We need a six-axis robot arm that stands on the floor and ends in a two-finger claw. The buyer rents equipment to trade fairs, training courses and film sets, and wants 200 a year. It has to carry 2 kg at 1.5 m, measured level from the base's upright axis to the grip point. It should swing through at least 300° and make half a turn in 2.5 s. The claw must take things up to 180 mm wide and close on them where they stand, centred or not. If the power goes, neither the arm nor what it holds may drop.

Renters are rough. They'll run every axis into its end at full speed, and that mustn't break anything. We want a stop button on the arm itself. Somebody who is trapped must be freed with the drives off, but a visitor mustn't be able to let the arm down by playing with it. Depot fitters have hand tools and an hour between hires to change a fuse or a motor drive, without setting the zero again. Two people carry it, so stay under 50 kg. It only works indoors, in the dry.

It bolts to their floor plates, 350 mm across, with six M10 screws coming up on a 240 mm circle and two 8 mm dowels on the same circle. Their other tools fit ISO 9409-1-40-4-M6. Their cabinet gives 48 V at up to 50 A, a data bus and two stop channels. Aim for 15,000 euros to build. The maker is a small machine-building shop: there's no money for big moulding or press tools, and its deburring drum takes nothing over 300 mm or 1.6 kg.

The designer's answer:

**1. What 2 kg at 1.5 m asks of the shoulder**

The shoulder axis stands 106 mm ahead of the base axis. From there it is 584 mm to the elbow, 604 mm to the wrist's pitch axis and 276 mm to the grip point. The upper arm stops 10° above level, so the level reach is 106 + 576 + 604 + 276 = 1,562 mm.

The payload alone puts 2 × 9.81 × 1.46 = 29 N m on the shoulder. With the arm's own weight I estimate 133 N m. Most of the load is arm, so mass beyond the shoulder decides the layout.

**2. Drives sit at their motors**

Six drives in the cabinet would send six 8 mm power cables and six 5 mm feedback cables up the base. They fill 419 mm², and the 22 mm cable tube has 380. With the drives in the arm, on or near their motors, four cables of 8, 7, 6 and 4 mm fill 130 mm².

The base needs only 300°, so a coil does the work of a slip ring for 50 A. It lies like a clock spring on the bottom plate, with 810° of wrap. J1 has a hollow 28:1 reducer for the cables, and its motor stands 57 mm to the side on a 95:19 spur pair.

**3. A fork at the shoulder**

A one-sided shoulder needs a large hollow reducer, or cables round the outside. The fork puts a solid 141:1 cycloidal reducer on one side and a hollow stub shaft for the cable on the other. The bearing on the stub slides, so it takes radial load only. The reducer's own bearing pair takes the thrust and shares the tilting with it.

**4. A light elbow with an offset**

A cycloidal reducer like J1's weighs 4.45 kg; the size 25 strain wave unit weighs 1.11 kg. At the elbow the difference is 3.34 × 9.81 × 0.584 = 19 N m off the shoulder.

On a shared elbow axis, the forearm would have to lie about 80 mm beside the upper arm to fold past it. Instead a bridge carries a second drum 125 mm away. The forearm's centreline then passes 121 mm from the elbow axis and stays in the arm's plane. The drum also houses the J5 motor and a board that shares out the supply.

**5. The J5 motor stays out of the wrist**

Motor cartridge and reducer are 59 + 28 = 87 mm long; the wrist housing is 50 mm wide at the pitch axis. So a shaft runs from the upper drum through the hollow J4 to mitre gears, a belt and a 100:1 reducer. The price is more parts, and a controller that must correct J5 when J4 rolls.

**6. Each finger has its own drive**

Fingers geared together close only on the centre. Here each has a 22 mm motor, a 62:12 spur pair, an M4 × 0.5 screw and a rack on a 13 mm radius sector: 5.17 × 2π × 13 / 0.5 = 844:1. The screw's 2.5° lead locks itself, so the grip stays without power.

At 166 mm the rated 4 N m press 24 N. With rubber at a friction of 0.7, two fingers hold 34 N. Stretched out at full J1 speed, 2 kg ask about 24 N.

**7. Ends of travel, brakes and release**

- J1 has a steel block between polyurethane bars, for an estimated 38 J. J2 has a 16 mm pin between two bars, for 50 J and 8 kN.
- J3 to J6 have only the drives' limits. Stops there add mass and bulk to slim joints, but J3 to J5 need them all the same.
- All six arm axes have spring-applied brakes. J2's holds 2 × 141 = 282 N m, J3's 0.6 × 160 = 96 N m.
- The release button opens one brake, chosen by a key switch, and only after both stop relays have dropped. Held open, J2's would let the stretched arm, an estimated 15 kg m², fall at 133 / 15 = 8.9 rad/s², or 13 m/s² at the grip. So the base board must open J2's and J3's for only 0.05 s at each press; in the model they still stay open while the button is held. At J2 such a short press lets the grip down about 30 mm, braking included.

**8. Torque, axis by axis**

Needs are estimates with the arm stretched out, at J4 with the hand bent square to the forearm, and at J2 to J6 for holding still. Speeding up asks about 180 N m at J2, above its reducer's rating but within the 330 N m peak, and about 10 at J4 and J5, right at their ratings but under their peak of 28. Motor figures are torque × ratio, before losses.

| Axis | Needs, N m | Motor | Reducer rated |
|---|---|---|---|
| J1 | 73 to speed up | 126 | 98 |
| J2 | 133 | 254 | 167 |
| J3 | 49 | 144 | 87 |
| J4 | 8.6 | 26 | 10 |
| J5 | 8.3 | 32 | 10 |
| J6, load 50 mm off axis | 1.0 | 3.2 | 3.5 |

A finger needs 23 mN m of its motor's 29. At rest the output bearings of J4 and J6 are tilted by an estimated 31 and 5 N m. In the worst braked stop, worked out below, the load pulls with 60 N instead of 20, so they may see up to three times as much: 93 and 15 N m, against 74 and 15 allowed. J2 must brake more gently, or both bearings must grow. The tilt ratings at J1, J2, J3 and J5 must be confirmed with the suppliers.

The arm tube's thinnest wall is 81 mm over 75. The J2 stop loads it most, with 8 kN × 68 mm = 544 N m: 544,000 / 13,800 = 39 MPa, or about 3 × 39 = 117 at the edge of a hole, against a yield of 276.

**9. Shapes for 200 a year and 15,000 euros**

A turret milled from solid starts as a block of 220 × 242 × 161 mm, or 23 kg. Die casting needs tools that 200 a year won't repay. So the large shells are sand cast in A356, with 1° of draft and 2 to 3 mm of stock on machined faces. Cost also decides the motors: bought stators and rotors go into our own turned cans, in three sizes for J1 to J5.

**Making**

- Sand cast and machined: base drum, lid, turret, shoulder hub and cover, both elbow drums. Lid, turret and shoulder hub are too heavy for the deburring drum and get 0.4 mm chamfers on their open edges; the base drum, at over 2 kg, and the turntable, at about 1.7 kg, are deburred by hand, as are the foot, arm tube and drive shaft, all over 300 mm.
- Investment cast: wrist halves, yoke, fingers and tube clamp in A356; finger tips in steel.
- Turned or milled from 6061: foot, turntable, arm tube, bridge, forearm, motor cans, claw hub. The wrist's cheeks are 7075.
- Laser-cut: bottom plate, hatch and small plates. Printed in PA12: hood, cable covers and caps.
- Moulded: only the small rubber skins on the tips.
- Bought: reducers, motor kits, brakes, encoders that need no battery, drives, bearings, seals, belt, connectors.

**Assembly and service**

1. Build the motor cartridges on the bench.
2. Screw the lid to the drum and fit the J1 reducer, whose screws go in from below. Then add the foot with its board, the turntable, turret and J1 motor.
3. Build the upper arm with the J2 reducer, lower it into the fork, then fit stub shaft, stop pin, bracket and motor.
4. Add the J3 module, bridge, upper drum, J5 motor, J4 and forearm.
5. Close the wrist round its gears and belt; add hand and claw.
6. Tie the cable coil and close the base. Zero the axes with a level and square on machined faces.

The base board's fuses and branch plugs face a 110 × 72 mm window in the base. At J1 to J5, brake, encoder and drive have three screws each, so a drive comes off while the brake holds and the encoder stays put.

**Check against the brief**

- 2 kg: torques met by the sums above, with its centre at the grip point; load test to come. **Missed** for the tilt on J4's output bearing in the worst braked stop: J2 must brake more gently, or the bearing must grow.
- 1.5 m: met, 1.56 m. From the shoulder it is 1.46 m.
- 300°: met, 340°.
- Half a turn in 2.5 s: about 2.0 s by estimate (1.5 s at 120°/s plus 0.5 s of ramp); to be tested.
- 180 mm objects: met; the points open to 216 mm.
- Off centre: met only for objects that straddle the claw's centreline. **Missed** for those wholly to one side, as neither finger reaches past the centre. Each finger must swing past it, on a longer sector and rack and in a larger hub, as its root would soon strike this one; how far has to be worked out.
- No drop without power: met at rest by the sums. **Missed** in a braked stop on the way up: J2's brake and the weight slow an estimated 15 kg m² at (282 + 133) / 15 = 27.7 rad/s², or 40 m/s² at the grip, so 2 kg pull with 2 × (40 − 9.8) = 60 N, against 34 N at the rated grip and 50 at the peak. The finger drives must become strong enough to hold 2 × 60 = 120 N; the heavier hand then needs checking at J4 and J5. To be tested.
- Ends of travel: J1, J2 and the fingers to be tested. **Missed at J3 to J5**, which have no mechanical stops and must get buffered ones after all, sized for their energy at full speed. J6 has no end to run into: its 2 × 180° already make a full turn, and its leads pass a slip ring.
- Stop button: provided on the motor hood, with one contact in each channel; to be tested.
- Freeing a trapped person: to be tested at the arm's axes. The release needs 48 V, from which the arm makes the brakes' 24 V. For a dead cabinet a 48 V battery pack comes with the arm, with a plug for the supply connector. The depot charges it before each hire, and it stands ready by the cabinet while the arm is in use. Logic, brakes and stop loops take 2.1 × 24 / 48 = 1.05 A, so its 2 A h last over an hour. A helper first holds the arm up at the claw, with 133 / 1.46 = 91 N when it's stretched out, or it comes down on the person. **Missed** for a hand caught in the claw: it comes free only by turning a finger's screw, behind its plug, and the claw has to come off its adaptor to reach that. The finger screws need knobs under pull-off caps, clear of the adaptor; their way out past it has to be worked out. The model that follows has none of this list's changes yet, and can't go out to be built before they are in it.
- Not released in play: met while the key is out of its switch. The operator wears it, to have it at hand for a rescue.
- One-hour service: fuses in the base met by access; those on the elbow board, behind a ring with 12 screws, and the J1 and J2 drives to be timed. **Missed** at J3 to J6, whose drives need more dismantling. J6's drive sits inside the wrist, and opening that can shift the J5 belt and lose its zero. The drives of J3 to J6 must come out through lids, with no joint opened; J4's, a ring round the J5 shaft, must move or be split for that; J6's may have to move. J2's large seal needs the arm lifted out.
- Under 50 kg: budget 40 kg; the pieces may bring it to about 45, and this list's changes add to that. To be weighed.
- Dry indoor use: met; the hatch has no gasket.
- Floor plate: met, the foot is 316 mm across with the given holes. The plate itself must be anchored to the floor, for at least the 544 N m of J2's stop: loose, it tips, as arm and load resist with 47 × 9.81 × 0.175 = 81 N m and pull with 133 at the shoulder, more at the plate.
- Tool face: threads, diameters and dowel are as given. The pilot is only 2 mm high and the recess 4 mm deep: both must be checked against the standard, and the flange deepened where it falls short. Then the fit is to be tested with their tools.
- 50 A: 47 A by estimate if all axes peak together. That is tight, stronger finger drives may add to it, and it is to be measured.
- Bus and stop channels: provided, through a 12-pole connector; to be tested.
- Shop limits: met; no large moulds or press tools, and nothing over 300 mm or 1.6 kg has to go in the deburring drum.
- 15,000 euros: not costed; all pieces and the assembly have to be priced before release. Sand castings, shared cartridges and the solid J2 reducer serve it.

The cable loops outside elbow and wrist are easy to thread and replace, but a careless renter can snag them.

design.py (build123d, millimetres) builds the pieces and their assembly, and ends with product, the parts list, where each made piece names the folder of its shop programs. Its other words: bodies: what moves as one, the first standing still; joins: how the copies of a body hold; joints: a tree, each at 0 in the pose drawn; couples: gears, screws, belts and cables; cables: drawn only; order: each copy with the way it comes from, and how far; show: about six seconds of the product at work; stands: false if it is held, hung or bolted down; mounted: what a wall, door or bench holds; in_place: wound, tied or threaded where it sits; yearly: how many are made in a year; spec: the ratings, loads, sizes and flows of such a product; drives: what moves each axis; tools: tool points with their payload. Part 1 of 5:

FILE: design.py
"""Six-axis pedestal arm with a two-finger claw: 2 kg payload, 1.5 m reach."""
import math
from functools import cache
from types import SimpleNamespace as Size

from build123d import *


# ---------------------------------------------------------------- shop sizes
DRAFT = 1               # degrees, on sand castings; the pattern maker's small fillets are left out
STOCK = 2               # machining stock on sand castings
WAX_STOCK = 0.6         # machining stock on investment castings
PLAY = 0.04             # off the shaft at a pilot
WIDE_PLAY = 0.15        # the same, over 140 across
TIGHT = 0.03            # on the shaft at a press fit
HOUSED = 0.01           # off the bore at a bearing's seat, K7
SNUG = 0.005            # on the shaft, k5, and off the bore, K6, at the motors' thin bearings, which have C3 play
SLIDING = 0.02          # on the bore, or off the shaft, at the one ring of a floating bearing that must shift
RETAINED = 0.02         # off the shaft, or on the bore, at a miniature bearing, for retaining compound
FLOAT = 0.3             # free at the shoulder of a bearing that does not locate its shaft
BOND = 0.1              # off the shaft at a bonded seat
SKIN = 0.3              # wall of the hard, ground wear sleeves that the lip seals run on
SEAM = Size(wide=1.2, deep=0.8)             # the fine lines in castings, tube and claw
LEAD_IN = -0.5          # in a half section a negative corner is a chamfer, a positive one a radius
BROKEN = 0.4            # chamfer on the cut edges that a hand meets; small pieces are tumbled instead
PITCH = {2: 0.4, 2.5: 0.45, 3: 0.5, 4: 0.7, 5: 0.8, 6: 1, 8: 1.25, 10: 1.5, 16: 1.5}
CLEARANCE = {2: 2.4, 2.5: 2.9, 3: 3.4, 4: 4.5, 5: 5.5, 6: 6.6, 8: 9}
COUNTERBORE = {2: 4.2, 2.5: 5, 3: 6.2, 4: 8.2, 5: 10.2, 6: 11, 8: 14.5}
CAP_HEAD = {2: (3.8, 1.5), 2.5: (4.5, 2), 3: (5.5, 2.5), 4: (7, 3), 5: (8.5, 4), 6: (10, 5), 8: (13, 6)}  # across, key
BUTTON_HEAD = {2.5: (4.7, 1.4, 1.5), 3: (5.7, 1.65, 2), 4: (7.6, 2.2, 2.5), 5: (9.5, 2.75, 3), 6: (10.5, 3.3, 4), 8: (14, 4.4, 5)}  # across, high, key
ACORN_HEAD = {4: (8, 8), 5: (12, 8), 6: (12, 12), 8: (14, 8)}  # across, high
INSERT = Size(d=4, long=4)                  # heat-set, M3

# ---------------------------------------------------------------- skeleton
BASE_TURN = -7
J1_SWING, J2_SWING = 170, (15, 170)         # to each side; above the level
SHOULDER_AT = (-106, 336)
UPPER_ARM = Size(long=584, aside=7, angle=45.7)
ELBOW_LINK = Size(long=125, angle=114)
FOREARM = Size(long=480, angle=190.1)
WRIST_LINK = Size(long=80, angle=183.6)     # from the cross shaft to J5, which lies 9 above the roll axis
TOOL = Size(aside=29, hub=149, angle=236)
FINGER_SHUT = (24, 0)   # right, left
FINGER_TRAVEL = 38.8    # the points meet

# ---------------------------------------------------------------- base
FOOT = Size(d=316, bore=204, h=15, edge=10, recess=224, sunk=5, anchors=240, dowel=8)
BOTTOM_PLATE = Size(d=223, t=2)
DRUM = Size(d=274, wall=6, top=143, bead=288, bead_h=5, flange=10, bore=184, rib=18, ribs=252, boss_h=20)
LID = Size(d=281, top=162, deck=7, rim=10, well=164, floor=104, floor_t=12, hole=38, boss=22, pad=124, pilot_h=4)
CONNECTOR_PLATE = Size(side=44, places=((-90, 43), (45, 88), (135, 88)), hole=16.2, screws=34)
EARTH_PLATE = Size(side=36, places=((180, 39),), hole=6, screws=26)
PORT = Size(r=134, t=2, corner=3)
NAMEPLATE = Size(w=44, h=26, t=0.8, z=105, azimuth=-90)
HATCH = Size(w=142, h=88, t=2, z=84, azimuth=90, window=(110, 72), deep=29, corner=8, screws=(27, 32))  # a hand reaches the fuses, the plugs and the grease outlet
BASE_BOARD = Size(x=(-80, 80), y=(-60, 80), t=1.6, z=43, corner=5, hole=64, holes=(144, 100), inlet=42, bus=(66, 66), selector=(-66, 66), buttons=(-73, 38),
                  outlets=(-39, -3, 38), ways=(10, 12, 16), pitch=4.2, peg=3, peg_y=73.3)    # the plugs for J1, J2 and the arm stand in a row with their fuses, on the edge at the hatch
# Four cables, one above the other, lie on the bottom plate like a clock spring. It is tied to its cover and to its hub, and takes 200 degrees of J1 to each side
HARNESS = Size(cables=(8, 7, 6, 4), low=7.5, outer=89.5, start=235, wrap=810, post=6.5, tie=(4.8, 1))  # the arm's, J2's, J1's and the buttons' cable
HARNESS_COVER = Size(d=203, low=5.3, top=37.5, wall=2, ear=(14, 3), slot=(162, 218), slot_wide=10, boss=9, post_wide=12)
HARNESS_HUB = Size(d=66, top=34, bore=53, funnel=58, cone=48, neck=36, end=84, window=(12, 110), screw=78, fit=0.3)

# ---------------------------------------------------------------- J1 and turret
J1_REDUCER = Size(d=147, h=46, carrier=110, core=94, bore=42, pilot=124, hub=56, hollow=30, spigot=38, ratio=28)
J1_GEARS = Size(module=1, wheel=95, pinion=19, z=155, wide=10, backlash=0.08)
J1_OFFSET = J1_GEARS.module * (J1_GEARS.wheel + J1_GEARS.pinion) / 2
PINION = Size(d=22, neck=16, neck_top=177, top=215)
NEEDLE = Size(d=28, wide=14, z=191, tight=0.04)
TURNTABLE = Size(d=203, low=163, high=181, riser=176, top=184, skirt=150, cavity=104, roof=167, grooves=(167, 171.5, 176), groove=2)
CABLE_TUBE = Size(d=28, bore=22, flange=40, lip=3, low=70, tail=26, track=(98, 106), tight=0.15, pin=3, pin_r=17.3)  # its flange is pinned, and trapped under the turret
# J1's stop: the nose of a steel block runs in a groove under the turntable, and the block lies in a pocket of the lid between two polyurethane bars.
# Stretched out with the payload and at full speed the arm brings 38 J, which a bar takes in 29 mm (18 degrees) at 3 kN. The bars of both stops are bonded by their far ends
J1_STOP = Size(r=94, azimuth=112.5, over=2, wide=12, floor=146, wall=5, block=32, play=0.3, nose=(8, 12), nose_r=92.5, groove=9, high=6.5, buffer=(10, 15, 120))
SHIM = Size(side=50, t=5, corner=6)
SEAT = Size(d=56, h=18, grooves=(6, 11), groove=2, bore=24, spigot=28, spigot_h=4)
SEAT_COVER = Size(x=(-32, -5), y=(-42, -20), wall=2.5, gap=0.3)   # closes the gap under the front of the motor plate
MOTOR_PLATE = Size(w=60, front=42, back=58, h=11, corner=10)
HOOD = Size(left=-31.7, right=35, h=74, skirt=10, step=9, wall=2.2, roof=3, seam=14, knob=(-4, 58), stop=(-13, 44), post=11, posts=((-22, -36), (21, 50)),
            band=24, vent=(-24, 6), vent_low=14, slots=(-13, -5.5, 2), slot=4.5)
TURRET = Size(back=24, half=66, wall=7, floor=10, plinth=210, toe=-100, knee=-110, chin=(-142, 257), gap=47, sill=286, ledge=12, hole=30,
              plug=(-15, 251), lead=(243, 33), drain=(-90, 204), crease=((-2, 265), (21, 314)))
TURRET_COVER = Size(long=49, t=2)

# ---------------------------------------------------------------- shoulder and upper arm
SHOULDER = Size(d=180, face=95, wall=7, web=10, opening=92, rear_bore=146, entry=-52, entry_z=76)
HUB = Size(half=45.5, bearing=36, lip=32, seat=-18, ring=16, mouth=147, boss=92, spigot=40, bore=60, fixture=84)  # turns between the cheeks of the drum, with a seam each side
J2_REDUCER = Size(d=124, flange=145, carrier=100, core=88, long=65, face=46, input=24, ratio=141)
BRACKET = Size(nose=130, low=39.5, floor=62, flange=177, t=10, recess=128, bore=26, track=8, flutes=48)  # only its fluted rim shows
# J2's stop: a pin in the turret runs in a cast channel of the hub, between two polyurethane bars.
# Stretched out with the payload and at full speed the arm and its weight bring 50 J, which a bar takes in 14 mm (12 degrees) at 8 kN
J2_STOP = Size(r=68, azimuth=-75, over=2, pin=16, hole=15.98, long=45, top=70, boss=34, way=16.5, wide=25, floor=21.5, wall=(52, 16.5), buffer=(20, 22, 60))  # wall: inner radius, underside
STUB = Size(bore=32, barrel=56, flange=84, t=6)
STUB_RING = Size(groove=53.5, slot=1.6, wide=2.3, t=1.5, gap=6)  # snap ring SB 52 and its groove, which keep the stub's bearing in the hub
SHOULDER_COVER = Size(d=176, end=145, edge=30, wall=4, entry=88)
SHOULDER_TRIM = Size(ring=155, t=4, rim=106, rim_h=8, cap=94, cap_h=14, pcd=142, screw=6, screw_long=14)
ELBOW_TRIM = Size(ring=104, t=3.5, rim=72, rim_h=7, cap=62, cap_h=11, pcd=90, screw=4, screw_long=10)
TUBE = Size(root=88, tip=81, bore=74, seat=75, gap=0.15, dowel=5, dowel_long=10, end=500, taper=(97, 440), vent=397, grommet=452,
            seams=((98, 179, 42.7), (411, 445, 40.1)), weep=(271, -67), cleat=(440, 460))  # a seam: from, to, radius of its floor
CLAMP = Size(t=4.5, lug_z=14, bolt=(484, 6), lug=(508, -47), lug_r=11,
             outline=((470, 20), (468, -8), (481, -38), (500, -59), (520, -56), (520, -30), (503, 2), (490, 20)))

# ---------------------------------------------------------------- elbow
ELBOW = Size(d=123, wall=7, web=8, opening=60)
LOWER_DRUM = Size(face=55, back=-48, seat=-26, ring=10, mouth=108, spigot=32, bore=60, seams=(15, -75))
UPPER_DRUM = Size(face=56, back=-49, web=10, opening=80, neck=76, neck_wall=12, bore=49, entry=196, entry_z=(30, 16), slot=14, seams=(-130,),
                  rows=((5, 59, 46), (35, 57, 46), (58, 51, 45), (78.5, 41, 40)))  # along, half high, half wide
BRIDGE = Size(t=15, low_r=55, high_r=58, waist=60, blend=20, boss=90, boss_h=8, pilot_h=4, pocket=5)
ELBOW_BOARD = Size(r=38, edge=13, t=1.6, lift=40, screws=((6, 30), (-24, 20), (6, -30)), trunk=(-26, -5), outlets=((6, -16), (6, 0), (-7, 13)))  # plugs for J4, J5 and the wrist
STOP_BRACKET = Size(t=6, outline=((44, 52), (48, 69), (19, 95), (-3, 71), (-24, 66), (-22, 57), (12, 59)))  # a flat plate that carries no load
BLOCK_BRACKET = Size(t=10, dowel=(-56, 44), bolt=(-69, 51), slot=(-26, 68), slot_wide=6, slot_deep=2, outline=((-25, 51), (-35, 67), (-65, 72), (-85, 55), (-62, 20), (-48, 34)))  # a flat plate that carries no load
STOP_LUG = ((7, 55), (10, 75), (20, 79), (46, 70), (44, 35))
BLOCK_LUG = ((-42, 38), (-50, 56), (-66, 66), (-82, 54), (-56, 18))

# ---------------------------------------------------------------- forearm
SLEEVE = Size(d=78, bore=63, end=173, flange=6, recess=75, seat=164, way=10.5)
SLEEVE_LUG = Size(start=82, wide=10, eye=(89, -54), eye_r=8, step=(109, -51))
ROLL_COLLAR = Size(start=173.5, web=186, rod=190, floor=198, end=218)
CHANNEL = Size(d=68, seat=67, bore=52, end=465, tongue=21, half=8)
ROD = Size(d=22, bore=14, end=471, pockets=(10, 18))
WRIST_SHAFT = Size(d=8, middle=10, start=84, end=472, flats=(16, 13))
COUPLING = Size(d=22, start=82, end=97)

# ---------------------------------------------------------------- wrist
WRIST = Size(head=37, centre=(-5, -3), half=25, cross=-WRIST_LINK.long, lug=(-68, 43, 14), bolts=30, nose=28, nose_long=8, pad=36, pad_z=34, bore=24,
             opening=39, bearing=-24, room=(-91, -38, 23, 14), trough=(27, 20.5), cable=(19, 9), exit=7,
             rows=((-95, 66, 66, 32, 0), (-85, 66, 66, 32, 0), (-74, 66, 65, 31, 0), (-58, 63, 56, 24, -2.5), (-42, 64, 48, 14, -4.5), (-20, 69, 47, 8, -9)))  # along, high, wide, corner, middle
BEVEL = Size(module=0.8, teeth=20, face=3.7, hub=14, back=22)
WRIST_DRIVE = Size(x=(-12, 12), y=(-22, 15), t=2, screws=(8, 11), level=5.5, supply=(2, -15), motor=(-6, 14), claw=(-8, -3))  # where the cables meet their sockets
GEAR_PAN = Size(end=-66, half=14, deep=11.1, room=18.4)  # with the front half, the rod and the boss it shuts the mitre gears and their grease in
PULLEY = Size(teeth=30, pitch=2, wide=6, flange=22, z=-12.5)
IDLER = Size(d=13, hub=8, x=-48, y=7.8, slot=(6, 15), seat=-20.5, face=-23.5)  # set from outside, it tensions the belt
BOSS = Size(d=44, h=8, recess=27.5, plug=25, bore=10)
YOKE = Size(ear=27, inside=26, outside=31, crotch=44, neck=36, bell=63, bell_at=70, wall=7, end=87, hub=38, claw_way=27.5, bushing=5.5)
CHEEK = Size(r=31, lobe=23, pin=(31, TOOL.aside), t=7, edge=1.5, dowel=5, dowel_hole=4.98, dowel_at=(32, 12), washer=2, pilot=16, pilot_h=2)  # the dowel is a press fit in the yoke's ear
DISC = Size(d=52, t=4)
COLLAR = Size(d=70, lip=57, end=92)
SLIP_RING = Size(d=62, split=48, end=90.5, dowel=2.5, dowel_long=8, dowel_deep=5.5, dowel_r=28.5, notch=2.7)  # a dowel under the collar's lip keeps the stator from turning
TOOL_FLANGE = Size(d=55, start=91, end=104, pilot=50, pilot_h=2, recess=25, sunk=4, pcd=40, dowel=6, way=17.5)  # ISO 9409-1-40-4-M6

# ---------------------------------------------------------------- claw
CLAW = Size(d=91, half=15, top=34, screw=23, lean=10, slot=(26, 15.4, 26), pin=4, relief=15, relief_at=(7, 12.5), recess=5, groove=7.4)
CLAW_COVER = Size(d=82, t=3, seam=75)
BOARD_COVER = Size(d=89, h=8, wall=2, edge=24.7, pcd=83)
CLAW_BOARD = Size(r=37.5, start=-12, hole=16.5, t=1.6, gap=0.8, screws=(2, 31), motor_plug=(-7.3, 25.8), supply_plug=(25, 0))
ADAPTOR = Size(ears=25, relief=0.3)         # it seats on the face of the flange's pilot alone, and its rim stands clear
EYE = Size(d=48, bore=27, h=4, shank=29, deep=7)
# A finger's drive: motor, spur pair, lead screw, and a nut that is the rack of the finger's sector, 844:1 in all. The screw's lead of 2.5 degrees
# locks itself down to a friction of 0.04, so the grip stays without power. 4 N m at the finger ask 23 mN m of the motor, and 6 N m ask 35.
# Places are given along the screw, from the mesh toward the adaptor
SECTOR = Size(module=1, teeth=26, kept=(8, 14), wide=9, body=23, backlash=0.05)
RACK = Size(d=13, long=16, gaps=5)
LEAD_SCREW = Size(d=4, pitch=0.5, start=-15.3, nose=3, flat=0.5, collar=8, collar_h=2, slot=(1.5, 0.8))
CLAW_GEARS = Size(module=0.4, wheel=62, pinion=12, wide=3, wheel_wide=2.5, free=0.2, backlash=0.04)
CLAW_MOTOR = Size(d=22, long=18.7, face=-20.4, flange=4, core=18, pilot=7, shaft=2, flat=0.2, pcd=12)
MOTOR_MOUNT = Size(t=2, half=8.5, reach=(2.5, 32.4), lug=19.6, lug_half=5, lug_end=-28.2, screw=26.4, dowels=(22.5, 30.3), screws_at=-25, dowel=2.5, dowel_long=8, relief=7.2)
THRUST_CUP = Size(d=14, start=13, floor=5, play=0.1, plug=16, plug_long=4.5, mouth=29)
THRUST, NOSE_BEARING, FINGER_BUSH = (4, 10, 4), (5, 8, 2), (CLAW.pin, 5.5, 6)  # bore, outside, width
GEAR_ROOM = Size(floor=13.3, corner=3.1, inner=18.5, start=(4.5, -14.9), wheel=(38, -21.2), lug=(33.6, -29.4), motor=(-3.8, 20, -40.1))
FINGER = Size(d=35, root=(9.5, -7.5), straight=4, bend_r=28, bend=53, long=42, cuff_angle=62, socket=20, deep=30, ear=5.5, fork=7.5)
BAND = Size(d=39, wide=13, root_d=37.5, gap=0.3)
CUFF = Size(d=38, joint=16, step=32, long=44, tip=31, bore=16, spigot=14)
TIP_ROWS = ((0, 0, 0, 27), (10, 1.8, 18, 21), (29, 13.5, 36, 15), (46.5, 29.5, 45, 9), (60, 45, 51, 4.5))  # along, aside, angle, across
TIP = Size(skin=1.5, core_end=(59.4, 44.2, 51, 2.6))  # a steel core runs to the point, in a rubber skin: at a friction of 0.7 the rated pinch holds 34 N, the peak 50

# ---------------------------------------------------------------- motor cartridges, strain wave units, bearings, seals
SMALL = Size(can=48, stator=42, long=20, rotor=24, bearing=(15, 24, 5), hollow=9, nose=14, nose_long=13, flange=62, square=None, t=4, pcd=56, count=6, screw=3,
             pilot=30, brake=44, brake_h=11, stack_pcd=36, stack_screw=2.5, brake_long=12, socket=(12, 30), plain=2)
MEDIUM = Size(can=58, stator=52, long=26, rotor=30, bearing=(15, 24, 5), hollow=0, nose=12, nose_long=18, flange=79, square=60, t=5, pcd=70, count=4, screw=5,
              pilot=30, brake=54, brake_h=13, stack_pcd=44, stack_screw=3, brake_long=14, socket=(22, 37), plain=2)
LARGE = Size(can=80, stator=73, long=30, rotor=42, bearing=(20, 32, 7), hollow=0, nose=16, nose_long=32, flange=108, square=84, t=6, pcd=96, count=4, screw=6,
             pilot=50, brake=72, brake_h=15, stack_pcd=60, stack_screw=3, brake_long=16, socket=(22, 48), plain=17)
ENCODER_H, DRIVE_LIFT, DRIVE_T, FLAT, LEAD_WAY, WAVE_WASHER, STACK_PILOT = 5, 2, 1.6, 0.7, 4, 0.6, 1.5
BRAKE_SCREWS_AT, STACK_SCREWS_AT, ENCODER_SCREWS_AT, ENCODER_LEAD_AT = 30, 60, 90, 120   # degrees from the socket
TRUNK_SOCKETS = Size(wide=28, angles=(0, 90))   # on the drive of J3, which hands the trunk on
for m in (SMALL, MEDIUM, LARGE):
    m.front = m.bearing[2] + 1              # inner face of the shield
    m.stator_end = m.front + 1 + m.long
    m.rear = m.stator_end + 2               # inner face of the can's bottom
    m.end = m.rear + m.bearing[2] + 2
    m.encoder = m.end + m.brake_h
    m.drive = m.encoder + ENCODER_H
    m.tail = m.bearing[0] - 2
    m.spigot = m.bearing[1] + 2             # centres the brake, which centres the encoder
    m.lead = m.stator / 2 - 4.5             # the winding's leads leave on this radius
# With 2 kg in the claw the output bearings are tilted by 31 N m at J4 and 5 N m at J6 at rest, and by 60 and 10 N m in a braked stop.
J3_REDUCER = Size(d=86, long=26, flange=(107, -22, -12), out=70, out_long=9, race=60, input=24, hollow=0, ratio=160)
J4_REDUCER = Size(d=62, long=24, flange=(74.9, -11, -6), out=54, out_long=4, race=48, input=20, hollow=10, ratio=80)
J5_REDUCER = Size(d=54, long=22, flange=None, out=38, out_long=6, race=30, input=16, hollow=0, ratio=100)
J6_REDUCER = Size(d=48, long=10, flange=None, out=34, out_long=6, race=32, input=13, hollow=0, ratio=50)
J6_MOTOR = Size(can=30, stator=25, rotor=14, bearing=(4, 8, 3), seat=5, lip=6.8, washer=0.4, nose=7.5, flange=47.5, t=2.5, pilot=30, spigot=12, stack_pcd=21.5, groove=(5, 15.8), lead=(3, 4.2),
                front=1, stator_end=14.5, rear=15, end=19, encoder=29, long=33.5, socket=((17, 23), 14, 7))   # depths behind the reducer; the socket: from and to, width, depth
J6_MOTOR.tail = J6_MOTOR.bearing[0] - PLAY
YOKE.seat = YOKE.bell_at + YOKE.wall - J6_MOTOR.t
B6808, B6702, B688, B686 = (40, 52, 7), (15, 21, 4), (8, 16, 5), (6, 13, 5)  # bore, outside, width
J1_SEAL, J2_SEAL, J3_SEAL, J4_SEAL = (TURNTABLE.skirt, 170, 8), (BRACKET.nose, 150, 6), (BRIDGE.boss, 110, 7), (J4_REDUCER.d, 72, 5)
TUBE_SEAL, SHAFT_SEAL, PAN_SEAL = (CABLE_TUBE.d - 1, 42, 7), (LARGE.nose, 30, 7), (WRIST_SHAFT.d, 12, 3)


# ---------------------------------------------------------------- frames: x along the link, z toward the front
def polar(r, angle):
    return r * math.cos(math.radians(angle)), r * math.sin(math.radians(angle))


def spin(angle):
    return Rot(0, 0, angle)


def subtended(long, r):
    return math.degrees(long / r)


FLIP, ALONG = Rot(180, 0, 0), Rot(0, 90, 0)
UP, BACK, FORWARD, BACKWARD = (0, 0, 1), (0, 0, -1), (1, 0, 0), (-1, 0, 0)
RADIAL = ALONG                              # after a spin, z points outward
WORLD, BASE, SIDE = Location(), spin(BASE_TURN), Rot(90, 0, 0)
J2_AT = SIDE * Pos(*SHOULDER_AT)
J2_BACK = J2_AT * FLIP
ARM = J2_AT * spin(UPPER_ARM.angle)
J3_AT = ARM * Pos(UPPER_ARM.long, UPPER_ARM.aside)
LINK = J3_AT * spin(ELBOW_LINK.angle - UPPER_ARM.angle)
FORE = LINK * Pos(ELBOW_LINK.long, 0) * spin(FOREARM.angle - ELBOW_LINK.angle)
ROLL = FORE * ALONG
CROSS = FORE * Pos(FOREARM.long, 0)
J5_AT = CROSS * spin(WRIST_LINK.angle - FOREARM.angle) * Pos(WRIST_LINK.long, 0)
WRIST_AT = CROSS * Pos(WRIST_LINK.long, 0)
PITCH_AXIS = WRIST_AT.inverse() * J5_AT     # J5 in the wrist's housing
HAND = J5_AT * spin(TOOL.angle - WRIST_LINK.angle)
J6_AT = HAND * Pos(0, TOOL.aside) * ALONG
CLAW_AT = HAND * Pos(TOOL.hub, TOOL.aside)
CLAW_SIDES = [CLAW_AT, CLAW_AT * FLIP]
SECTOR.r, SECTOR.step = SECTOR.module * SECTOR.teeth / 2, 360 / SECTOR.teeth
RACK.pitch_line = RACK.d / 2 - 1.9 * SECTOR.module
CLAW_GEARS.centres = CLAW_GEARS.module * (CLAW_GEARS.wheel + CLAW_GEARS.pinion) / 2
THRUST_CUP.collar = THRUST_CUP.start + THRUST_CUP.floor + THRUST[2]
THRUST_CUP.end = THRUST_CUP.collar + LEAD_SCREW.collar_h + THRUST_CUP.play
THRUST_CUP.thread, THRUST_CUP.core = (THRUST_CUP.end - pitches * PITCH[THRUST_CUP.plug] for pitches in (1.5, 3.5))
FINGER_WAY = spin(90 + CLAW.lean)           # x from the claw's centre toward a finger's pin, y along its lead screw
PIVOT = FINGER_WAY * Pos(CLAW.screw + RACK.pitch_line + SECTOR.r, 0) * spin(-CLAW.lean) * FLIP
SCREW_SEAT = FINGER_WAY * Pos(CLAW.screw, 0) * Rot(-90, 0, 0)
FINGERS = [side * PIVOT * spin(shut) for side, shut in zip(CLAW_SIDES, FINGER_SHUT)]
LEAD_SCREWS = [side * SCREW_SEAT for side in CLAW_SIDES]
RACKS = [seat * Pos(0, 0, SECTOR.r * math.radians(shut + sum(SECTOR.kept) / 2 * SECTOR.step - 180 + CLAW.lean)) for seat, shut in zip(LEAD_SCREWS, FINGER_SHUT)]
CLAW_MOTORS = [seat * Pos(-CLAW_GEARS.centres, 0, CLAW_MOTOR.face) * FLIP for seat in LEAD_SCREWS]
ROOT_AT = Pos(*FINGER.root)
BAND_AT = ROOT_AT * Pos(FINGER.straight, FINGER.bend_r) * spin(FINGER.bend) * Pos(0, -FINGER.bend_r)
CUFF_AT = BAND_AT * Pos(FINGER.long, 0) * spin(FINGER.cuff_angle - FINGER.bend)

J1_GEARBOX = Pos(0, 0, LID.floor)
SHIM_AT = Pos(J1_OFFSET, 0, TURNTABLE.top)
SEAT_AT = SHIM_AT * Pos(0, 0, SHIM.t)
PLATE_AT = SEAT_AT * Pos(0, 0, SEAT.h)
HOOD_AT = PLATE_AT * Pos(0, 0, MOTOR_PLATE.h)
J1_MOTOR = HOOD_AT * spin(90)               # a cartridge's socket looks along its x
J2_GEARBOX = J2_BACK * Pos(0, 0, J2_REDUCER.face)
J2_MOTOR = J2_BACK * Pos(0, 0, BRACKET.floor) * spin(-SHOULDER.entry)
J3_MOTOR = J3_AT * Pos(0, 0, LOWER_DRUM.seat - J3_REDUCER.flange[2]) * spin(180)
SOCKETS_FRONT = spin(180)
J4_MOTOR = ROLL * Pos(0, 0, SLEEVE.seat + J4_REDUCER.flange[2]) * FLIP * SOCKETS_FRONT
J5_MOTOR = ROLL * Pos(0, 0, UPPER_DRUM.neck) * FLIP * SOCKETS_FRONT
J5_GEARBOX = J5_AT * Pos(0, 0, WRIST.half - J5_REDUCER.long - J5_REDUCER.out_long) * FLIP
J6_GEARBOX = J6_AT * Pos(0, 0, YOKE.bell_at + YOKE.wall) * FLIP * spin(90)
SMALLS, MEDIUMS, LARGES = [J4_MOTOR, J5_MOTOR], [J1_MOTOR, J3_MOTOR], [J2_MOTOR]
SHOULDER_FACE = J2_AT * Pos(0, 0, SHOULDER.face)
ELBOW_FACES = [J3_AT * spin(-UPPER_ARM.angle) * Pos(0, 0, LOWER_DRUM.face), FORE * spin(-FOREARM.angle) * Pos(0, 0, UPPER_DRUM.face)]
CONNECTOR_PORTS, EARTH_PORTS = ([BASE * spin(a) * Pos(PORT.r, 0, z) * RADIAL for a, z in p.places] for p in (CONNECTOR_PLATE, EARTH_PLATE))
BOTTOM_AT = BASE * Pos(0, 0, FOOT.sunk - BOTTOM_PLATE.t)
BASE_BOARD_AT = BASE * Pos(0, 0, BASE_BOARD.z)
CABLE_TUBE_AT = spin(HATCH.azimuth)          # its flat, and the screw of the harness hub, look at the hatch
CABLE_TUBE_PIN_AT = CABLE_TUBE_AT * Pos(CABLE_TUBE.pin_r, 0, TURNTABLE.top - CABLE_TUBE.lip)
HARNESS.high = HARNESS.low + sum(HARNESS.cables)
COIL_START, COIL_END = (BASE * spin(HARNESS.start + turned) for turned in (0, HARNESS.wrap))
TIES = [COIL_START * Pos(HARNESS.outer, 0), COIL_END * Pos(HARNESS_HUB.d / 2, 0)]
BOARD_BOSSES = [BASE_BOARD_AT * Pos(x * BASE_BOARD.holes[0] / 2, y * BASE_BOARD.holes[1] / 2) for x in (-1, 1) for y in (-1, 1)]
HUB_INSERT_AT = CABLE_TUBE_AT * Pos(HARNESS_HUB.neck / 2, 0, HARNESS_HUB.screw) * RADIAL
J1_STOP_AT = BASE * spin(J1_STOP.azimuth) * Pos(0, 0, J1_STOP.floor)
J1_STOP.half, J1_STOP.bar = subtended(J1_STOP.block / 2, J1_STOP.r), subtended(J1_STOP.buffer[2], J1_STOP.r)
J2_PIN_AT = J2_AT * spin(J2_STOP.azimuth) * Pos(J2_STOP.r, 0, J2_STOP.top)
J2_STOP.clear, J2_STOP.bar = J2_STOP.over + subtended(J2_STOP.pin / 2, J2_STOP.r), subtended(J2_STOP.buffer[2], J2_STOP.r)
J2_STOP.ends = J2_STOP.azimuth - J2_SWING[1] - J2_STOP.clear - J2_STOP.bar, J2_STOP.azimuth - J2_SWING[0] + J2_STOP.clear + J2_STOP.bar
J1_BUFFERS = [J1_STOP_AT * spin(start) for start in (J1_STOP.half, -J1_STOP.half - J1_STOP.bar)]
J2_BUFFERS = [ARM * spin(start) * Pos(0, 0, J2_STOP.floor) for start in (J2_STOP.ends[0], J2_STOP.ends[1] - J2_STOP.bar)]
ELBOW_BOARD_AT = FORE * Pos(0, 0, UPPER_DRUM.back - BRIDGE.pocket + ELBOW_BOARD.lift)
CLAW_BOARD_AT = CLAW_AT * Pos(0, 0, -CLAW.half) * FLIP
TURRET_PLUGS = [SIDE * Pos(*TURRET.plug, TURRET.half) * spin(180), SIDE * Pos(*TURRET.plug, -TURRET.half) * spin(180) * FLIP]
SHOULDER_ENTRIES = [J2_AT * spin(SHOULDER.entry) * Pos(r, 0, z) * RADIAL for r, z in ((SHOULDER.d / 2 - 1.2, SHOULDER.entry_z), (SHOULDER_COVER.d / 2, -SHOULDER_COVER.entry))]
LEAD_AT = Pos(TURRET.back, TURRET.lead[1], TURRET.lead[0]) * RADIAL
CHEEK_FACES = [HAND * way * Pos(0, 0, YOKE.outside + CHEEK.t) for way in (WORLD, FLIP)]
GROMMET_AT = ARM * Pos(TUBE.grommet, 0) * Rot(30, 0, 0) * Pos(0, TUBE.tip / 2 - 2) * spin(145) * ALONG
CLIPS = [FORE * Pos(x, y, UPPER_DRUM.back - BRIDGE.t) * spin(way) * FLIP for x, y, way in ((-18, 72, 215), (-2, 22, 15))]
IDLER_AT = J5_AT * Pos(IDLER.x, IDLER.y, IDLER.seat)
CHEEK_DOWEL_AT = HAND * Pos(*CHEEK.dowel_at, YOKE.outside)
SLIP_RING_DOWEL_AT = J6_AT * Pos(0, -SLIP_RING.dowel_r, YOKE.end)
for sheet in (NAMEPLATE, HATCH):            # rolled to the drum and leaning with its draft
    sheet.r = DRUM.d / 2 - (sheet.z - FOOT.h - DRUM.bead_h) * math.tan(math.radians(DRAFT)) + 0.05
    sheet.arc = math.degrees(sheet.w / sheet.r)
    sheet.middle = BASE * spin(sheet.azimuth) * Pos(sheet.r, 0, sheet.z) * Rot(0, -DRAFT, 0) * Pos(-sheet.r, 0)
NAMEPLATE_AT, HATCH_AT = (sheet.middle * spin(-sheet.arc / 2) for sheet in (NAMEPLATE, HATCH))
WINDOW_AT = BASE * spin(HATCH.azimuth) * Pos(DRUM.d / 2, 0, HATCH.z) * RADIAL
WRIST_DRIVE_AT = WRIST_AT * Pos(-52, 0, WRIST.room[3]) * FLIP
WRIST_EXITS = [WRIST_AT * Pos(-58, -WRIST.room[2], 9) * SIDE, WRIST_AT * Pos(-64, 18.5, -WRIST.room[3]) * FLIP]


# ---------------------------------------------------------------- screws: each place is the face under a head, z pointing out
def circle_of(pcd, count, z=0, first=0, facing=WORLD):
    return [spin(first + 360 * k / count) * Pos(pcd / 2, 0, z) * facing for k in range(count)]


def corners(w, h, z=0):
    return [Pos(x * w / 2, y * h / 2, z) for x in (-1, 1) for y in (-1, 1)]


def screws(d, long, grip, frames, places, head="cap"):
    """A set of screws that clamp grip millimetres, at places in one frame or in several."""
    frames = frames if isinstance(frames, list) else [frames]
    return Size(d=d, long=long, grip=grip, head=head, first=[frames[0] * p for p in places], places=[f * p for f in frames for p in places])


def flange_places(m):
    return circle_of(m.pcd, m.count, m.t, 180 / m.count)


def cartridge_screws(m, frames):
    """Brake, encoder and drive have three screws each, so that a drive is changed with the brake holding and the zero kept."""
    d, floor = m.stack_screw, m.encoder - 1
    layers = ((m.brake_long, m.end, floor - d - 0.5, BRAKE_SCREWS_AT), (8, floor, m.drive - d - 0.2, ENCODER_SCREWS_AT), (14, floor, m.drive + DRIVE_LIFT + DRIVE_T, STACK_SCREWS_AT))
    return [screws(d, long, seat - base, frames, circle_of(m.stack_pcd, 3, seat, first)) for long, base, seat, first in layers]


def on_lugs(*reaches):
    """Places on the lugs of both motor mounts in the claw's hub, z toward its back."""
    return [Pos(*(side * FINGER_WAY * Pos(x, MOTOR_MOUNT.screws_at)).position) * Pos(0, 0, -MOTOR_MOUNT.lug_half) * FLIP for side in (WORLD, FLIP) for x in reaches]


def trim_screws(trim, frames):
    return screws(trim.screw, trim.screw_long, trim.t, frames, circle_of(trim.pcd, 12, trim.t), "acorn")


def round_tube(x, angle, r):
    """A place on a tube about x, angle degrees from the front toward -y."""
    return Pos(x, 0) * Rot(angle, 0, 0) * Pos(0, 0, r)


# Every screw goes in with threadlocker; those on reducers are grade 12.9. The faces round a grease room take liquid gasket.
FOOT_SCREWS = screws(8, 16, 6, BASE, circle_of(DRUM.ribs, 8, FOOT.h - 6, 22.5, FLIP))
LID_SCREWS = screws(8, 20, DRUM.flange, BASE, circle_of(220, 8, DRUM.top - DRUM.flange, 0, FLIP))
BOTTOM_SCREWS = screws(4, 8, BOTTOM_PLATE.t, BOTTOM_AT, circle_of(214, 6, 0, 15, FLIP), "button")
BASE_BOARD_SCREWS = screws(3, 6, BASE_BOARD.t, BASE_BOARD_AT, corners(*BASE_BOARD.holes, BASE_BOARD.t), "button")
CONNECTOR_SCREWS, EARTH_SCREWS = (screws(3, 6, PORT.t, WORLD, [port * p for port in ports for p in corners(plate.screws, plate.screws, PORT.t)], "button")
                                  for plate, ports in ((CONNECTOR_PLATE, CONNECTOR_PORTS), (EARTH_PLATE, EARTH_PORTS)))
HARNESS_COVER_SCREWS = screws(4, 10, HARNESS_COVER.ear[1], BASE, circle_of(216, 4, FOOT.h + HARNESS_COVER.ear[1], 30))
HARNESS_HUB_SCREW = screws(3, 6, 0, HUB_INSERT_AT, [Pos(0, 0, 6 + CABLE_TUBE.tail / 2 - FLAT - HARNESS_HUB.neck / 2)], "set")
BONDING_SCREW = screws(4, 10, 0, BASE, [spin(169) * Pos(122, 0, FOOT.h)])   # the earth lead ends under it
J1_GREASE_INLET = screws(6, 8, 0, WORLD, [spin(-55) * Pos(58, 0, TURNTABLE.top)], "set")  # flush plugs
J1_GREASE_OUTLET = screws(6, 8, 0, BASE, [spin(HATCH.azimuth) * Pos(72, 0, LID.floor - LID.floor_t) * FLIP], "set")
J2_GREASE_PLUGS = screws(6, 8, 0, J2_MOTOR, circle_of(114, 2, first=90), "set")
HATCH_SCREWS = screws(4, 8, HATCH.t, HATCH.middle, [spin(a) * Pos(HATCH.r + HATCH.t, 0, z) * RADIAL for a in (-HATCH.screws[0], HATCH.screws[0]) for z in (-HATCH.screws[1], HATCH.screws[1])], "button")
J1_CARRIER_SCREWS = screws(8, 25, LID.floor_t, J1_GEARBOX, circle_of(76, 6, -LID.floor_t, 0, FLIP))
J1_WHEEL_SCREWS = screws(4, 12, 5.5, WORLD, circle_of(48, 6, J1_GEARS.z + 5.5))
TURNTABLE_SCREWS = screws(6, 35, 25, WORLD, circle_of(135, 8, LID.floor + J1_REDUCER.h + 25, 22.5))
SEAT_SCREWS = screws(4, 35, 28, SHIM_AT, circle_of(40, 4, 28, 45))
HOOD_SCREWS = screws(4, 12, 5, HOOD_AT, [Pos(*p, 5) for p in HOOD.posts])
TURRET_SCREWS = screws(8, 20, TURRET.floor, WORLD, [Pos(x, s * y, TURNTABLE.top + TURRET.floor) for x, y in ((4, 34), (-44, 34), (-77, 11)) for s in (-1, 1)])
TURRET_DOWELS = [Pos(-20, s * 42, TURNTABLE.top) for s in (-1, 1)]
TURRET_COVER_SCREWS = screws(4, 8, TURRET_COVER.t, WORLD, [Pos(TURRET.back - 7, s * 30, TURRET.sill + TURRET_COVER.t) for s in (-1, 1)], "button")
DRAIN_SCREWS = screws(4, 6, 0, SIDE, [Pos(*TURRET.drain) * way * Pos(0, 0, TURRET.half + 1) for way in (WORLD, FLIP)], "button")  # the rear one
STUB_SCREWS = screws(5, 14, STUB.t, J2_AT, circle_of(72, 6, TURRET.gap + SHOULDER.web + STUB.t))
J2_CASE_SCREWS = screws(6, 25, 14, ARM, circle_of(135, 12, HUB.seat - 14, 15, FLIP))
J2_CARRIER_SCREWS = screws(8, 20, 7.5, J2_GEARBOX, circle_of(70, 6, 7.5))
BRACKET_SCREWS = screws(6, 12, 3.5, J2_BACK, circle_of(161, 8, TURRET.half + 3.5, 22.5))
SHOULDER_COVER_SCREWS = screws(4, 12, 5, J2_BACK, circle_of(161, 4, TURRET.half + BRACKET.t + 5))
J1_MOTOR_SCREWS = screws(MEDIUM.screw, 14, MEDIUM.t, J1_MOTOR, flange_places(MEDIUM))
J2_MOTOR_SCREWS = screws(LARGE.screw, 14, LARGE.t, J2_MOTOR, flange_places(LARGE))
J3_MOTOR_SCREWS = screws(MEDIUM.screw, 12, MEDIUM.t, J3_MOTOR, flange_places(MEDIUM))
J4_MOTOR_SCREWS = screws(SMALL.screw, 8, SMALL.t, J4_MOTOR, flange_places(SMALL))
for m, frames in ((SMALL, SMALLS), (MEDIUM, MEDIUMS), (LARGE, LARGES)):
    m.first, (m.brake_screws, m.encoder_screws, m.stack_screws) = frames[0], cartridge_screws(m, frames)
SHOULDER_RING_SCREWS = trim_screws(SHOULDER_TRIM, SHOULDER_FACE)
LOWER_RING_SCREWS, UPPER_RING_SCREWS = (trim_screws(ELBOW_TRIM, face) for face in ELBOW_FACES)
TUBE_ROOT_SCREWS = screws(6, 12, 5.5, ARM, [round_tube(HUB.boss + 22, 180 + s * 55, TUBE.seat / 2 + 5.5) for s in (-1, 1)], "button")
TUBE_TIP_SCREWS = screws(6, 10, 2.5, ARM, [round_tube(CLAMP.bolt[0], 180 + s * 40, TUBE.seat / 2 + 2.5) for s in (-1, 1)], "button")
TUBE_DOWELS = [ARM * round_tube(x, 180, d / 2 - 0.6) for x, d in ((HUB.boss + 22, TUBE.root), (CLAMP.bolt[0], TUBE.tip))]  # they keep J3 parallel to J2
VENT_SCREW = screws(6, 6, 0, ARM, [round_tube(TUBE.vent, 0, TUBE.tip / 2 + 0.5)], "button")
CLAMP_BOLT = screws(6, 12, 5.5, ARM, [Pos(*CLAMP.bolt, TUBE.seat / 2 + 5.5)], "button")
CLAMP_LUG_BOLT = screws(6, 20, 10, ARM, [Pos(*CLAMP.lug, 10)], "button")
J3_CASE_SCREWS = screws(4, 18, 10, J3_AT, circle_of(98, 12, LOWER_DRUM.seat - 10, 15, FLIP))
J3_OUTPUT_SCREWS = screws(5, 12, 4.5, LINK, circle_of(52, 8, UPPER_DRUM.back - 4.5, 0, FLIP))
BRIDGE_SCREWS = screws(5, 14, 4.5, FORE, circle_of(96, 8, UPPER_DRUM.back - 4.5, 22.5, FLIP))
ELBOW_SPACERS = screws(3, 6, 0, ELBOW_BOARD_AT, [Pos(*p, -ELBOW_BOARD.lift) for p in ELBOW_BOARD.screws], "spacer")
ELBOW_BOARD_SCREWS = screws(3, 6, ELBOW_BOARD.t, ELBOW_BOARD_AT, [Pos(*p, ELBOW_BOARD.t) for p in ELBOW_BOARD.screws], "button")
CLIP_SCREWS = screws(4, 10, 2, WORLD, [clip * Pos(0, 11, 2) for clip in CLIPS], "button")
STOP_BRACKET_SCREW = screws(6, 12, 2, FORE, [Pos(17, 70, UPPER_DRUM.face + 2)], "button")
STOP_BRACKET_PIN = FORE * Pos(35, 64, UPPER_DRUM.face)
BLOCK_BRACKET_SCREW = screws(6, 16, 6, FORE, [Pos(*BLOCK_BRACKET.bolt, UPPER_DRUM.face + 6)], "button")
BLOCK_BRACKET_PIN = FORE * Pos(*BLOCK_BRACKET.dowel, UPPER_DRUM.face)
SLEEVE_SCREWS = screws(3, 16, SLEEVE.flange + SMALL.t, J5_MOTOR, circle_of(SMALL.pcd, SMALL.count, -SLEEVE.flange, 180 / SMALL.count, FLIP))
LUG_SCREW = screws(4, 12, 6.5, FORE, [round_tube(103, 90, SLEEVE.d / 2 + 6)])
J4_CASE_SCREWS = screws(3, 10, 5, ROLL, circle_of(69, 8, SLEEVE.seat + 5, 22.5))
J4_OUTPUT_SCREWS = screws(4, 14, 7.5, ROLL, circle_of(42, 6, ROLL_COLLAR.web + 7.5))
CHANNEL_SCREWS = screws(4, 12, 5, FORE, [round_tube(ROLL_COLLAR.floor + 10, 180 + s * 40, CHANNEL.seat / 2 + 5) for s in (-1, 1)], "button")
WRIST_BOLTS = screws(4, 25, 20, CROSS, [Pos(0, s * WRIST.bolts, 12) for s in (-1, 1)])
WRIST_SCREWS = screws(3, 20, 15, J5_AT, [Pos(-30, s * 21, -15) * FLIP for s in (-1, 1)])
WRIST_DRIVE_SCREWS = screws(2.5, 6, WRIST_DRIVE.t, WRIST_DRIVE_AT, [Pos(s * WRIST_DRIVE.screws[0], s * WRIST_DRIVE.screws[1], WRIST_DRIVE.t) for s in (-1, 1)])
IDLER_SCREW = screws(3, 10, IDLER.seat - IDLER.face, J5_AT, [Pos(IDLER.x, IDLER.y, IDLER.face) * FLIP], "button")
J5_CASE_SCREWS = screws(3, 8, 2.7, J5_AT, circle_of(47.5, 6, WRIST.half - 3.3, 30))
CHEEK_SCREWS = screws(3, 14, 9.5, HAND, circle_of(28, 6, WRIST.half + 9.5))
DISC_SCREWS = screws(8, 16, DISC.t + 2, CHEEK_FACES, [Pos(0, 0, DISC.t + 2)], "acorn")
PIN_SCREWS = screws(5, 14, CHEEK.t + CHEEK.washer, HAND, [Pos(*CHEEK.pin) * way * Pos(0, 0, YOKE.outside + CHEEK.t + CHEEK.washer) for way in (WORLD, FLIP)], "acorn")
J6_CASE_SCREWS = screws(2.5, 14, 7 + J6_MOTOR.t, J6_GEARBOX, circle_of(42, 4, -7, 45, FLIP))
J6_STACK_SCREWS = screws(2, 16, J6_MOTOR.long - 2 - J6_MOTOR.end, J6_GEARBOX, circle_of(J6_MOTOR.stack_pcd, 3, J6_MOTOR.long - 2, STACK_SCREWS_AT))
COLLAR_SCREWS = screws(5, 10, 3, HAND * Pos(0, TOOL.aside), [round_tube((YOKE.bell_at + COLLAR.end) / 2, a, COLLAR.d / 2 - 0.5) for a in (-36, 36, 144, 216)], "button")
FLANGE_SCREWS = screws(3, 10, 5, J6_AT, circle_of(17, 4, TOOL_FLANGE.start + 7, 45))

ADAPTOR_SCREWS = screws(6, 12, 4.5, J6_AT, circle_of(TOOL_FLANGE.pcd, 4, TOOL_FLANGE.end + TOOL_FLANGE.pilot_h + 4.5, 45), "button")
TOOL_DOWEL = J6_AT * Pos(-TOOL_FLANGE.pcd / 2, 0, TOOL_FLANGE.end + TOOL_FLANGE.pilot_h)
DOWEL_LOCK_SCREW = screws(3, 5, 0.5, HAND * Pos(0, TOOL.aside), [round_tube(TOOL_FLANGE.end - 3, 0, TOOL_FLANGE.d / 2 + 0.5)], "button")
CLAW_SCREWS = screws(4, 16, 9, CLAW_BOARD_AT, [Pos(-29.5, s * 7.5, 9) for s in (-1, 1)], "button")
CLAW_BOARD_SCREWS = screws(2.5, 6, CLAW_BOARD.t, CLAW_BOARD_AT, [Pos(CLAW_BOARD.screws[0], s * CLAW_BOARD.screws[1], CLAW_BOARD.t) for s in (-1, 1)], "button")
BOARD_COVER_SCREWS = screws(2.5, 12, BOARD_COVER.h, CLAW_BOARD_AT, circle_of(BOARD_COVER.pcd, 3, BOARD_COVER.h), "button")
CLAW_MOTOR_SCREWS = screws(2, 5, MOTOR_MOUNT.t, CLAW_MOTORS, circle_of(CLAW_MOTOR.pcd, 2, -MOTOR_MOUNT.t, 90, FLIP))
MOUNT_SCREWS = screws(2.5, 16, 2 * MOTOR_MOUNT.lug_half, CLAW_AT, on_lugs(MOTOR_MOUNT.screw))
MOUNT_DOWELS = [CLAW_AT * place * Pos(0, 0, -MOUNT_SCREWS.grip) for place in on_lugs(*MOTOR_MOUNT.dowels)]


# ---------------------------------------------------------------- features
def outline(points, plane=Plane.XY):
    """A sketch through (u, v) points; a third number is that corner's radius, or its chamfer if negative."""
    if sum(a[0] * b[1] - a[1] * b[0] for a, b in zip(points, [*points[1:], points[0]])) < 0:
        points = points[::-1]
    corner_points, path = [Vector(p[:2]) for p in points], []
    for k, point in enumerate(points):
        here, size = corner_points[k], point[2] if len(point) > 2 else 0
        back, on = ((corner_points[(k + step) % len(points)] - here).normalized() for step in (-1, 1))
        half = math.radians(back.get_angle(on)) / 2
        setback = size / math.tan(half) if size > 0 else -size
        crown = here + (back + on).normalized() * (size / math.sin(half) - size) if size > 0 else None
        path.append((here + back * setback, crown, here + on * setback))
    edges = []
    for (start, crown, end), following in zip(path, path[1:] + path[:1]):
        if start != end:
            edges.append(Edge.make_line(start, end) if crown is None else Edge.make_three_point_arc(start, crown, end))
        if end != following[0]:
            edges.append(Edge.make_line(end, following[0]))
    return plane * Face(Wire(edges))


def rounded(points, r):
    return [(*p, r) for p in points]


def turn(points, at=WORLD, mode=Mode.ADD):
    """Revolves a half section of (diameter, z) points about the z of at."""
    revolve(at * outline([(p[0] / 2, *p[1:]) for p in points], Plane.XZ), Plane(at).location.z_axis, mode=mode)


def round_bar(d, z0, z1, places=(WORLD,), mode=Mode.ADD):
    with Locations(*[p * Pos(0, 0, (z0 + z1) / 2) for p in places]):
        Cylinder(d / 2, abs(z1 - z0), mode=mode)


def bore(d, z0, z1, places=(WORLD,)):
    round_bar(d, z0, z1, places, Mode.SUBTRACT)


def mouth(d, at):
    """A lead-in chamfer on a bore that opens along the z of at."""
    turn([(0, 0), (d - 2 * LEAD_IN, 0), (d, LEAD_IN), (0, LEAD_IN)], at, Mode.SUBTRACT)


def rims(part, d, *levels, at=WORLD):
    """The round edges about the z of at that lie at some levels, and are d across but for their draft."""
    rounds = part.edges().filter_by(GeomType.CIRCLE).filter_by(lambda edge: abs(2 * edge.radius - d) < 3)
    return rounds.filter_by(lambda edge: any((edge.arc_center - (at * Pos(0, 0, z)).position).length < 0.01 for z in levels))


def block(x, y, z, at=WORLD, corner=0, mode=Mode.ADD):
    """A block between two values on each axis, with its upright edges rounded."""
    plan = [(x[0], y[0]), (x[1], y[0]), (x[1], y[1]), (x[0], y[1])]
    prism(rounded(plan, corner), *z, at, mode)


def prism(points, z0, z1, at=WORLD, mode=Mode.ADD, taper=0):
    extrude(at * outline(points, Plane.XY.offset(z0)), z1 - z0, taper=taper, mode=mode)


def both(size):
    return -size, size


def drafted(d, height):
    return d - 2 * abs(height) * math.tan(math.radians(DRAFT))


def inside(frame, places):
    return [frame.inverse() * p for p in places]


def clearance(s, frame, sunk=0, past=0.0):
    """Clearance holes for a set of screws, with counterbores that reach sunk above their heads' seats."""
    places = inside(frame, s.first)
    bore(CLEARANCE[s.d], -s.grip - past, 0, places)
    if sunk:
        bore(COUNTERBORE[s.d] + (s.head == "button" and s.d == 6), 0, sunk, places)


def tapped(s, frame, through=0, before=0.0):
    """Tapped holes for a set of screws: blind, with the tap drill going on, or through a wall so thick."""
    places, pitch = inside(frame, s.first), PITCH[s.d]
    end = s.grip + through if through else s.long + 1.5 * pitch
    bore(s.d, -end, before - s.grip, places)
    if not through:
        bore(round(s.d - pitch + 0.04, 1) if s.d > 3 else s.d - pitch, -end - 2 * pitch, -end, places)


def grease_way(s, frame, deep):
    """Tapped holes for grease plugs, with the tap drill going right through."""
    tapped(s, frame)
    bore(s.d - PITCH[s.d], -deep, 0, inside(frame, s.first))


def arc_slot(r, first, last, wide):
    with BuildSketch() as sketch:
        SlotArc(Edge.make_circle(r, start_angle=first, end_angle=last), wide)
    return sketch.sketch


def arc_bar(r, first, last, wide, corner):
    """A part of a ring between two angles, with its corners rounded."""
    with BuildSketch() as sketch:
        with BuildLine():
            arcs = [CenterArc((0, 0), r + side * wide / 2, first, last - first) for side in (-1, 1)]
            for end in (0, 1):
                Line(arcs[0] @ end, arcs[1] @ end)
        make_face()
        fillet(sketch.vertices(), corner)
    return sketch.sketch


def seam(start, end):
    with BuildSketch() as sketch:
        SlotCenterPoint((Vector(start) + Vector(end)) / 2, end, SEAM.wide)
    return sketch.sketch


def hull(centre, r0, r1):
    """Two discs, one at the origin, joined by their tangents."""
    way, far = math.degrees(math.atan2(centre[1], centre[0])), math.hypot(*centre)
    lean = math.degrees(math.acos((r0 - r1) / far))
    near_side, far_side = ([Vector(*c) + Vector(*polar(r, way + a)) for a in angles] for c, r, angles in (((0, 0), r0, (lean, 180, -lean)), (centre, r1, (-lean, 0, lean))))
    with BuildSketch() as sketch:
        with BuildLine():
            ThreePointArc(*near_side)
            Line(near_side[2], far_side[0])
            ThreePointArc(*far_side)
            Line(far_side[2], near_side[0])
        make_face()
    return sketch.sketch


def flank(module, teeth, backlash, radii):
    """Half of an involute tooth's angle, in degrees, at each radius."""
    base, involute = module * teeth / 2 * math.cos(math.radians(20)), lambda a: math.tan(a) - a
    half = (math.pi * module / 2 - backlash) / (module * teeth) + involute(math.radians(20))
    return [math.degrees(half - involute(math.acos(min(base / r, 1)))) for r in radii]


def gear_sketch(module, teeth, backlash):
    """Involute teeth of 20 degrees, one of them on +x."""
    root, tip = module * (teeth / 2 - 1.25), module * (teeth / 2 + 1)
    start = max(root, module * teeth / 2 * math.cos(math.radians(20)))
    radii = [start + (tip - start) * k / 4 for k in range(5)]
    half = flank(module, teeth, backlash, radii)
    with BuildLine() as tooth:
        for side in (-1, 1):
            Spline(*[polar(r, side * a) for r, a in zip(radii, half)])
            if start > root:
                Line(polar(root, side * half[0]), polar(start, side * half[0]))
        CenterArc((0, 0), tip, -half[-1], 2 * half[-1])
        CenterArc((0, 0), root, half[0], 360 / teeth - 2 * half[0])
    return Face(Wire([place * edge for place in circle_of(0, teeth) for edge in tooth.edges()]))


def flatted(d, z0, z1, mode=Mode.ADD, flat=FLAT):
    """A round with one flat, on +x: a shaft's end or its bore."""
    with BuildSketch(Plane.XY.offset(z0)) as sketch:
        Circle(d / 2)
        with Locations((d - flat, 0)):
            Rectangle(d, d, mode=Mode.SUBTRACT)
    extrude(sketch.sketch, z1 - z0, mode=mode)


# ================================================================ base
def make_foot():
    f = FOOT
    with BuildPart() as foot:
        turn([(f.recess, 0), (f.d, 0), (f.d, f.h, f.edge), (f.bore, f.h), (f.bore, f.sunk), (f.recess, f.sunk)])
        clearance(FOOT_SCREWS, BASE, sunk=f.h)
        tapped(BOTTOM_SCREWS, BASE, through=f.h - f.sunk)
        tapped(HARNESS_COVER_SCREWS, BASE, through=f.h - f.sunk)
        tapped(BONDING_SCREW, BASE, through=f.h)
        bore(10, 0, f.h, circle_of(f.anchors, 6))               # M10 anchors from below
        bore(f.dowel, 0, f.h, circle_of(f.anchors, 2, first=90))
    return foot.part


def make_bottom_plate():
    with BuildPart() as plate:
        round_bar(BOTTOM_PLATE.d, 0, BOTTOM_PLATE.t)
        clearance(BOTTOM_SCREWS, BOTTOM_AT)
    return plate.part


def tie_slot(at):
    wide, t = HARNESS.tie
    block((-HARNESS.post - 1, 1), both(wide / 2 + 0.3), (HARNESS.high, HARNESS.high + t + 0.5), at, mode=Mode.SUBTRACT)


def make_harness_cover():
    """It shuts the coil in, and carries the base board."""
    c, h, post = HARNESS_COVER, HARNESS, BASE.inverse() * TIES[0]
    room, roof, (wide, thick), bosses = c.d - 2 * c.wall, c.top - c.wall, c.ear, inside(BASE, BOARD_BOSSES)
    with BuildPart() as cover:
        for screw in inside(BASE, HARNESS_COVER_SCREWS.first):
            block((-wide, wide / 2), both(wide / 2), (-thick, 0), screw, corner=4)
        bore(room, 0, roof)
        turn([(room, c.low), (c.d, c.low, LEAD_IN), (c.d, c.top, 1.5), (BASE_BOARD.hole, c.top), (BASE_BOARD.hole, roof, -1), (room, roof)])
        extrude(Plane.XY.offset(roof) * arc_slot(h.outer + max(h.cables) / 2, *c.slot, c.slot_wide), c.wall, dir=UP, mode=Mode.SUBTRACT)
        block((-h.post, 0), both(c.post_wide / 2), (h.low, roof), post, corner=2)
        tie_slot(post)
        round_bar(c.boss, c.top - BASE_BOARD.z, 0, bosses)
        bore(INSERT.d, -BASE_BOARD_SCREWS.long, 0, bosses)
        clearance(HARNESS_COVER_SCREWS, BASE)
    return cover.part


def make_harness_hub():
    """The coil's inner end is tied to its drum; behind the window the cables rise into the tube."""
    h, tube, (first, last) = HARNESS_HUB, CABLE_TUBE, HARNESS_HUB.window
    insert, end = CABLE_TUBE_AT.inverse() * HUB_INSERT_AT, CABLE_TUBE_AT.inverse() * COIL_END
    with BuildPart() as hub:
        turn([(h.bore, HARNESS.low), (h.d, HARNESS.low), (h.d, h.top), (h.funnel, h.top), (h.funnel, h.cone, 8), (h.neck, tube.low - 2, 8), (h.neck, h.end), (tube.bore, h.end), (tube.bore, tube.low - 3, 6), (h.bore, h.cone - 1, 8)])
        round_bar(2 * INSERT.d, -INSERT.long, 0, [insert])
        flatted(tube.tail + h.fit, tube.low, h.end, Mode.SUBTRACT)
        mouth(tube.tail + h.fit, Pos(0, 0, h.end))
        bore(INSERT.d, -h.neck / 4, 0, [insert])
        prism([(0, 0), polar(h.d, first), polar(h.d, (first + last) / 2), polar(h.d, last)], 0, h.top, end, Mode.SUBTRACT)
        tie_slot(CABLE_TUBE_AT.inverse() * TIES[1])
    return hub.part


@cache
def drum_form():
    d, bead = DRUM, FOOT.h + DRUM.bead_h
    low, high = FOOT.h - STOCK, d.top + STOCK
    with BuildPart() as form:
        turn([(0, low), (d.bead, low), (drafted(d.bead, bead - low), bead, 2), (d.d, bead, 2), (drafted(d.d, high - bead), high), (0, high)])
    return form.part


@cache
def drum_core():
    d, low, roof = DRUM, FOOT.h - STOCK, DRUM.top - DRUM.flange
    room, neck = d.d - 2 * d.wall, d.bore - 2 * STOCK
    side = [(-d.rib / 2, d.rib / 2, d.rib / 2 - 2), (0, d.rib / 2, 3), (6, d.rib + 8, 0)]
    with BuildPart() as core:
        turn([(0, low), (room, low), (drafted(room, roof - low), roof, 4), (neck, roof), (neck, d.top + STOCK), (0, d.top + STOCK)])
        for rib in circle_of(d.ribs, 8, first=22.5):
            prism([*side, *[(x, -y, r) for x, y, r in side[::-1]]], low, FOOT.h + d.boss_h, rib, Mode.SUBTRACT)
            prism([(-d.rib / 2 + 1, -2.5, 2), (d.rib / 2, -3.5), (d.rib / 2, 3.5), (-d.rib / 2 + 1, 2.5, 2)], low, roof, rib, Mode.SUBTRACT)
    return core.part
